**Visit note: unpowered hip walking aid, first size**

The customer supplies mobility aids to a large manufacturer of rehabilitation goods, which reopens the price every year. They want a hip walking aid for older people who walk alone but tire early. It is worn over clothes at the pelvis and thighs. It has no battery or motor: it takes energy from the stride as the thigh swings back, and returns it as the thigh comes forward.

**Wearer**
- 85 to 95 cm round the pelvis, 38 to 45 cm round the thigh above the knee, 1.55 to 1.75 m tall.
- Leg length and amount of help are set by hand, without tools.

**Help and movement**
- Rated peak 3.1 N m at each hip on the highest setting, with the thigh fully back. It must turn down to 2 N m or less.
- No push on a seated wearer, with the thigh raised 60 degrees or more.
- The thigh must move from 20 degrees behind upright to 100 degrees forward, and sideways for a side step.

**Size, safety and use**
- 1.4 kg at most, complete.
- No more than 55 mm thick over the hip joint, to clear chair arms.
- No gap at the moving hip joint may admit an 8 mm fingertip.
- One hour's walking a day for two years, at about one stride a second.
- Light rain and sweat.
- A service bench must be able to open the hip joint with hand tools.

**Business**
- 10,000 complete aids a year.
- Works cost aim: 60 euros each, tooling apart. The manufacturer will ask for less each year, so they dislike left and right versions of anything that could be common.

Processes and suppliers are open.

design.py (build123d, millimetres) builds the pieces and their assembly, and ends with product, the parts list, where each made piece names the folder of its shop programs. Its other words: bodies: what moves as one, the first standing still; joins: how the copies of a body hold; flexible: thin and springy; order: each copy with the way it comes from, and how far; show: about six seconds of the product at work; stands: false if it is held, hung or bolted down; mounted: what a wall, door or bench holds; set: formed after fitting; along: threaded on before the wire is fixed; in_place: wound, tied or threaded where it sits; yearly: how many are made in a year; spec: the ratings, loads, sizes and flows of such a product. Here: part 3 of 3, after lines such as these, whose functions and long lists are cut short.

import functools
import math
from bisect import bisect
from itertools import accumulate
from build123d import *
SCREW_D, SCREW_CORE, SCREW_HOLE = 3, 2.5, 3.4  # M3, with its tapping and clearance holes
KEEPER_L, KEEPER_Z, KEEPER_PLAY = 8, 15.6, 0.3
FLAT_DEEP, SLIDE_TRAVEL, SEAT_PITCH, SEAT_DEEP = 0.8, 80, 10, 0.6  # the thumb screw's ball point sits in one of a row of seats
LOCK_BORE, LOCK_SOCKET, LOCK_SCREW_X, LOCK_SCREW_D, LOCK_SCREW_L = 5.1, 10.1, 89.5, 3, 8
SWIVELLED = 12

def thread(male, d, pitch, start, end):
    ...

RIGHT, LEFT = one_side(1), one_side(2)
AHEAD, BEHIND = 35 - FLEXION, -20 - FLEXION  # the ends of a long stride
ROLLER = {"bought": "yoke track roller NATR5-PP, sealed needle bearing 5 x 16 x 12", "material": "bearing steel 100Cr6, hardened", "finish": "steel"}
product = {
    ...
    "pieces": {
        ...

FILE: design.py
        "Keeper screw": {"bought": "thread-forming screw for plastics 3 x 8, pan head, blunt end", "material": "steel", "finish": "zinc steel", "grams": 0.6,
                         "threads": [thread(True, SCREW_D, -1.3, (0, 0, 0), (0, 0, -KEEPER_L))]},
        "Roller inner ring": {**ROLLER, "grams": 3.5}, "Roller outer ring": {**ROLLER, "grams": 10.5},
        "Screw washer": {"bought": "shim ring 6 x 12 x 0.5, steel, DIN 988", "material": "steel strip, cold rolled", "finish": "steel", "grams": 0.33},
        "Friction ring": {"bought": "ORING 10x1.5"}, "Drag ring": {"bought": "ORING 5x1.2"},
        "Cam pin": {"bought": "slotted spring pin ISO 8752 3 x 10, heavy duty, 6.32 kN", "material": "spring steel", "finish": "oiled spring steel", "grams": 0.33, "flexible": True},
        "Cross pin": {"bought": "slotted spring pin ISO 8752 2.5 x 12, heavy duty, 4.38 kN", "material": "spring steel", "finish": "blackened steel", "grams": 0.28, "flexible": True},
        "Key pin": {"bought": "slotted spring pin ISO 8752 2 x 10, heavy duty, 2.82 kN", "material": "spring steel", "finish": "blackened steel", "grams": 0.15, "flexible": True},
        "Pivot bush": {"bought": "flanged plain bush 8 x 10 x 5.5, flange 15, plastic", "material": "filled pa6 with solid lubricant", "finish": "dark grey plastic", "grams": 0.37},
        "Root bush": {"bought": "flanged plain bush 5 x 7 x 5, flange 11, plastic", "material": "filled pa6 with solid lubricant", "finish": "black plastic", "grams": 0.22},
        "Block screw": {"bought": "ISO7380 M3x10", "finish": "blackened steel"},
        "Thumb screw": {"bought": "knurled thumb screw M3 x 8, low, head 12 x 2.5, ball point, nylon patch", "material": "stainless steel 303", "finish": "blackened steel", "grams": 2.5,
                        "threads": [thread(True, LOCK_SCREW_D, 0.5, (0, 0, 0), (0, 0, -LOCK_SCREW_L))]},
        "Swivel washer": {"bought": "large or penny washer ISO7093 M3, 9 x 0.8, zinc steel", "material": "mild steel", "finish": "zinc steel", "grams": 0.35},
        "Swivel screw": {"bought": "TAPPING 2.9x9.5"}},
    "bodies": {"belt": ["Belt lining-1"], **RIGHT["bodies"], **LEFT["bodies"]},
    "joins": [["Belt foam-1", "Belt lining-1", "sew"], ["Belt facing-1", "Belt foam-1", "sew"], ["Belt webbing-1", "Belt facing-1", "sew"], ["Belt binding-1", "Belt lining-1", "sew"],
              *RIGHT["joins"], *LEFT["joins"]],
    **{key: RIGHT[key] + LEFT[key] for key in ("joints", "stops", "couples", "followers", "springs", "tools")},
    "order": [*RIGHT["order"], *LEFT["order"],
              # The plies are stacked and sewn flat, the binding is folded round them, and the webbing, the tapes and the strap are laid on
              {"group": "belt", "steps": [{"put": ["Belt lining-1"]}, *[{"put": [ply], "from": [0, 0, 1], "travel": 80} for ply in ("Belt foam-1", "Belt facing-1")],
                                          {"put": ["Belt binding-1"], "in_place": "wound"}, *[{"put": [ply], "in_place": "tied"} for ply in ("Belt webbing-1", "Back hook tape-1", "Back hook tape-2", "Stabilising strap-1")]]},
              # Each side slides onto the belt by both its clips before the buckle goes on and the tails are hemmed, and its tab is pressed down
              {"put": ["@right side"]}, {"put": ["@left side"], "from": [0, 1, 0], "travel": 60}, {"put": ["@belt"], "in_place": "threaded"},
              *[{"put": [half], "along": "Belt webbing-1"} for half in ("Buckle socket-1", "Buckle plug-1")]],
    "show": [{"move": {"right lock": 540, "left lock": 540, "right knob": 720, "left knob": 720}, "seconds": 0.7},
             {"move": {"right length": -4 * SEAT_PITCH, "left length": -4 * SEAT_PITCH}, "seconds": 0.6},
             {"move": {"right lock": 0, "left lock": 0}, "seconds": 0.3},
             {"move": {"right hip": BEHIND, "left hip": AHEAD, "right pole root": 20, "right swivel": -SWIVELLED}, "seconds": 1.1},
             {"move": {"right hip": AHEAD, "left hip": BEHIND, "right pole root": 5, "left pole root": 20, "right swivel": 0, "left swivel": SWIVELLED}, "seconds": 1.1},
             {"move": {"right hip": BEHIND, "left hip": AHEAD, "right pole root": 20, "left pole root": 5, "right swivel": -SWIVELLED, "left swivel": 0}, "seconds": 1.1},
             {"move": {"right hip": 0, "left hip": 0, "right pole root": 0, "left pole root": 0, "right swivel": 0, "left swivel": 0}, "seconds": 1.1}],
    "stands": False,
    "mounted": ["Belt lining-1"],  # it is worn, and the wearer's waist holds it
    "spec": {"grams": 1230, **{key: RIGHT[key] + LEFT[key] for key in ("work", "loads")}}}
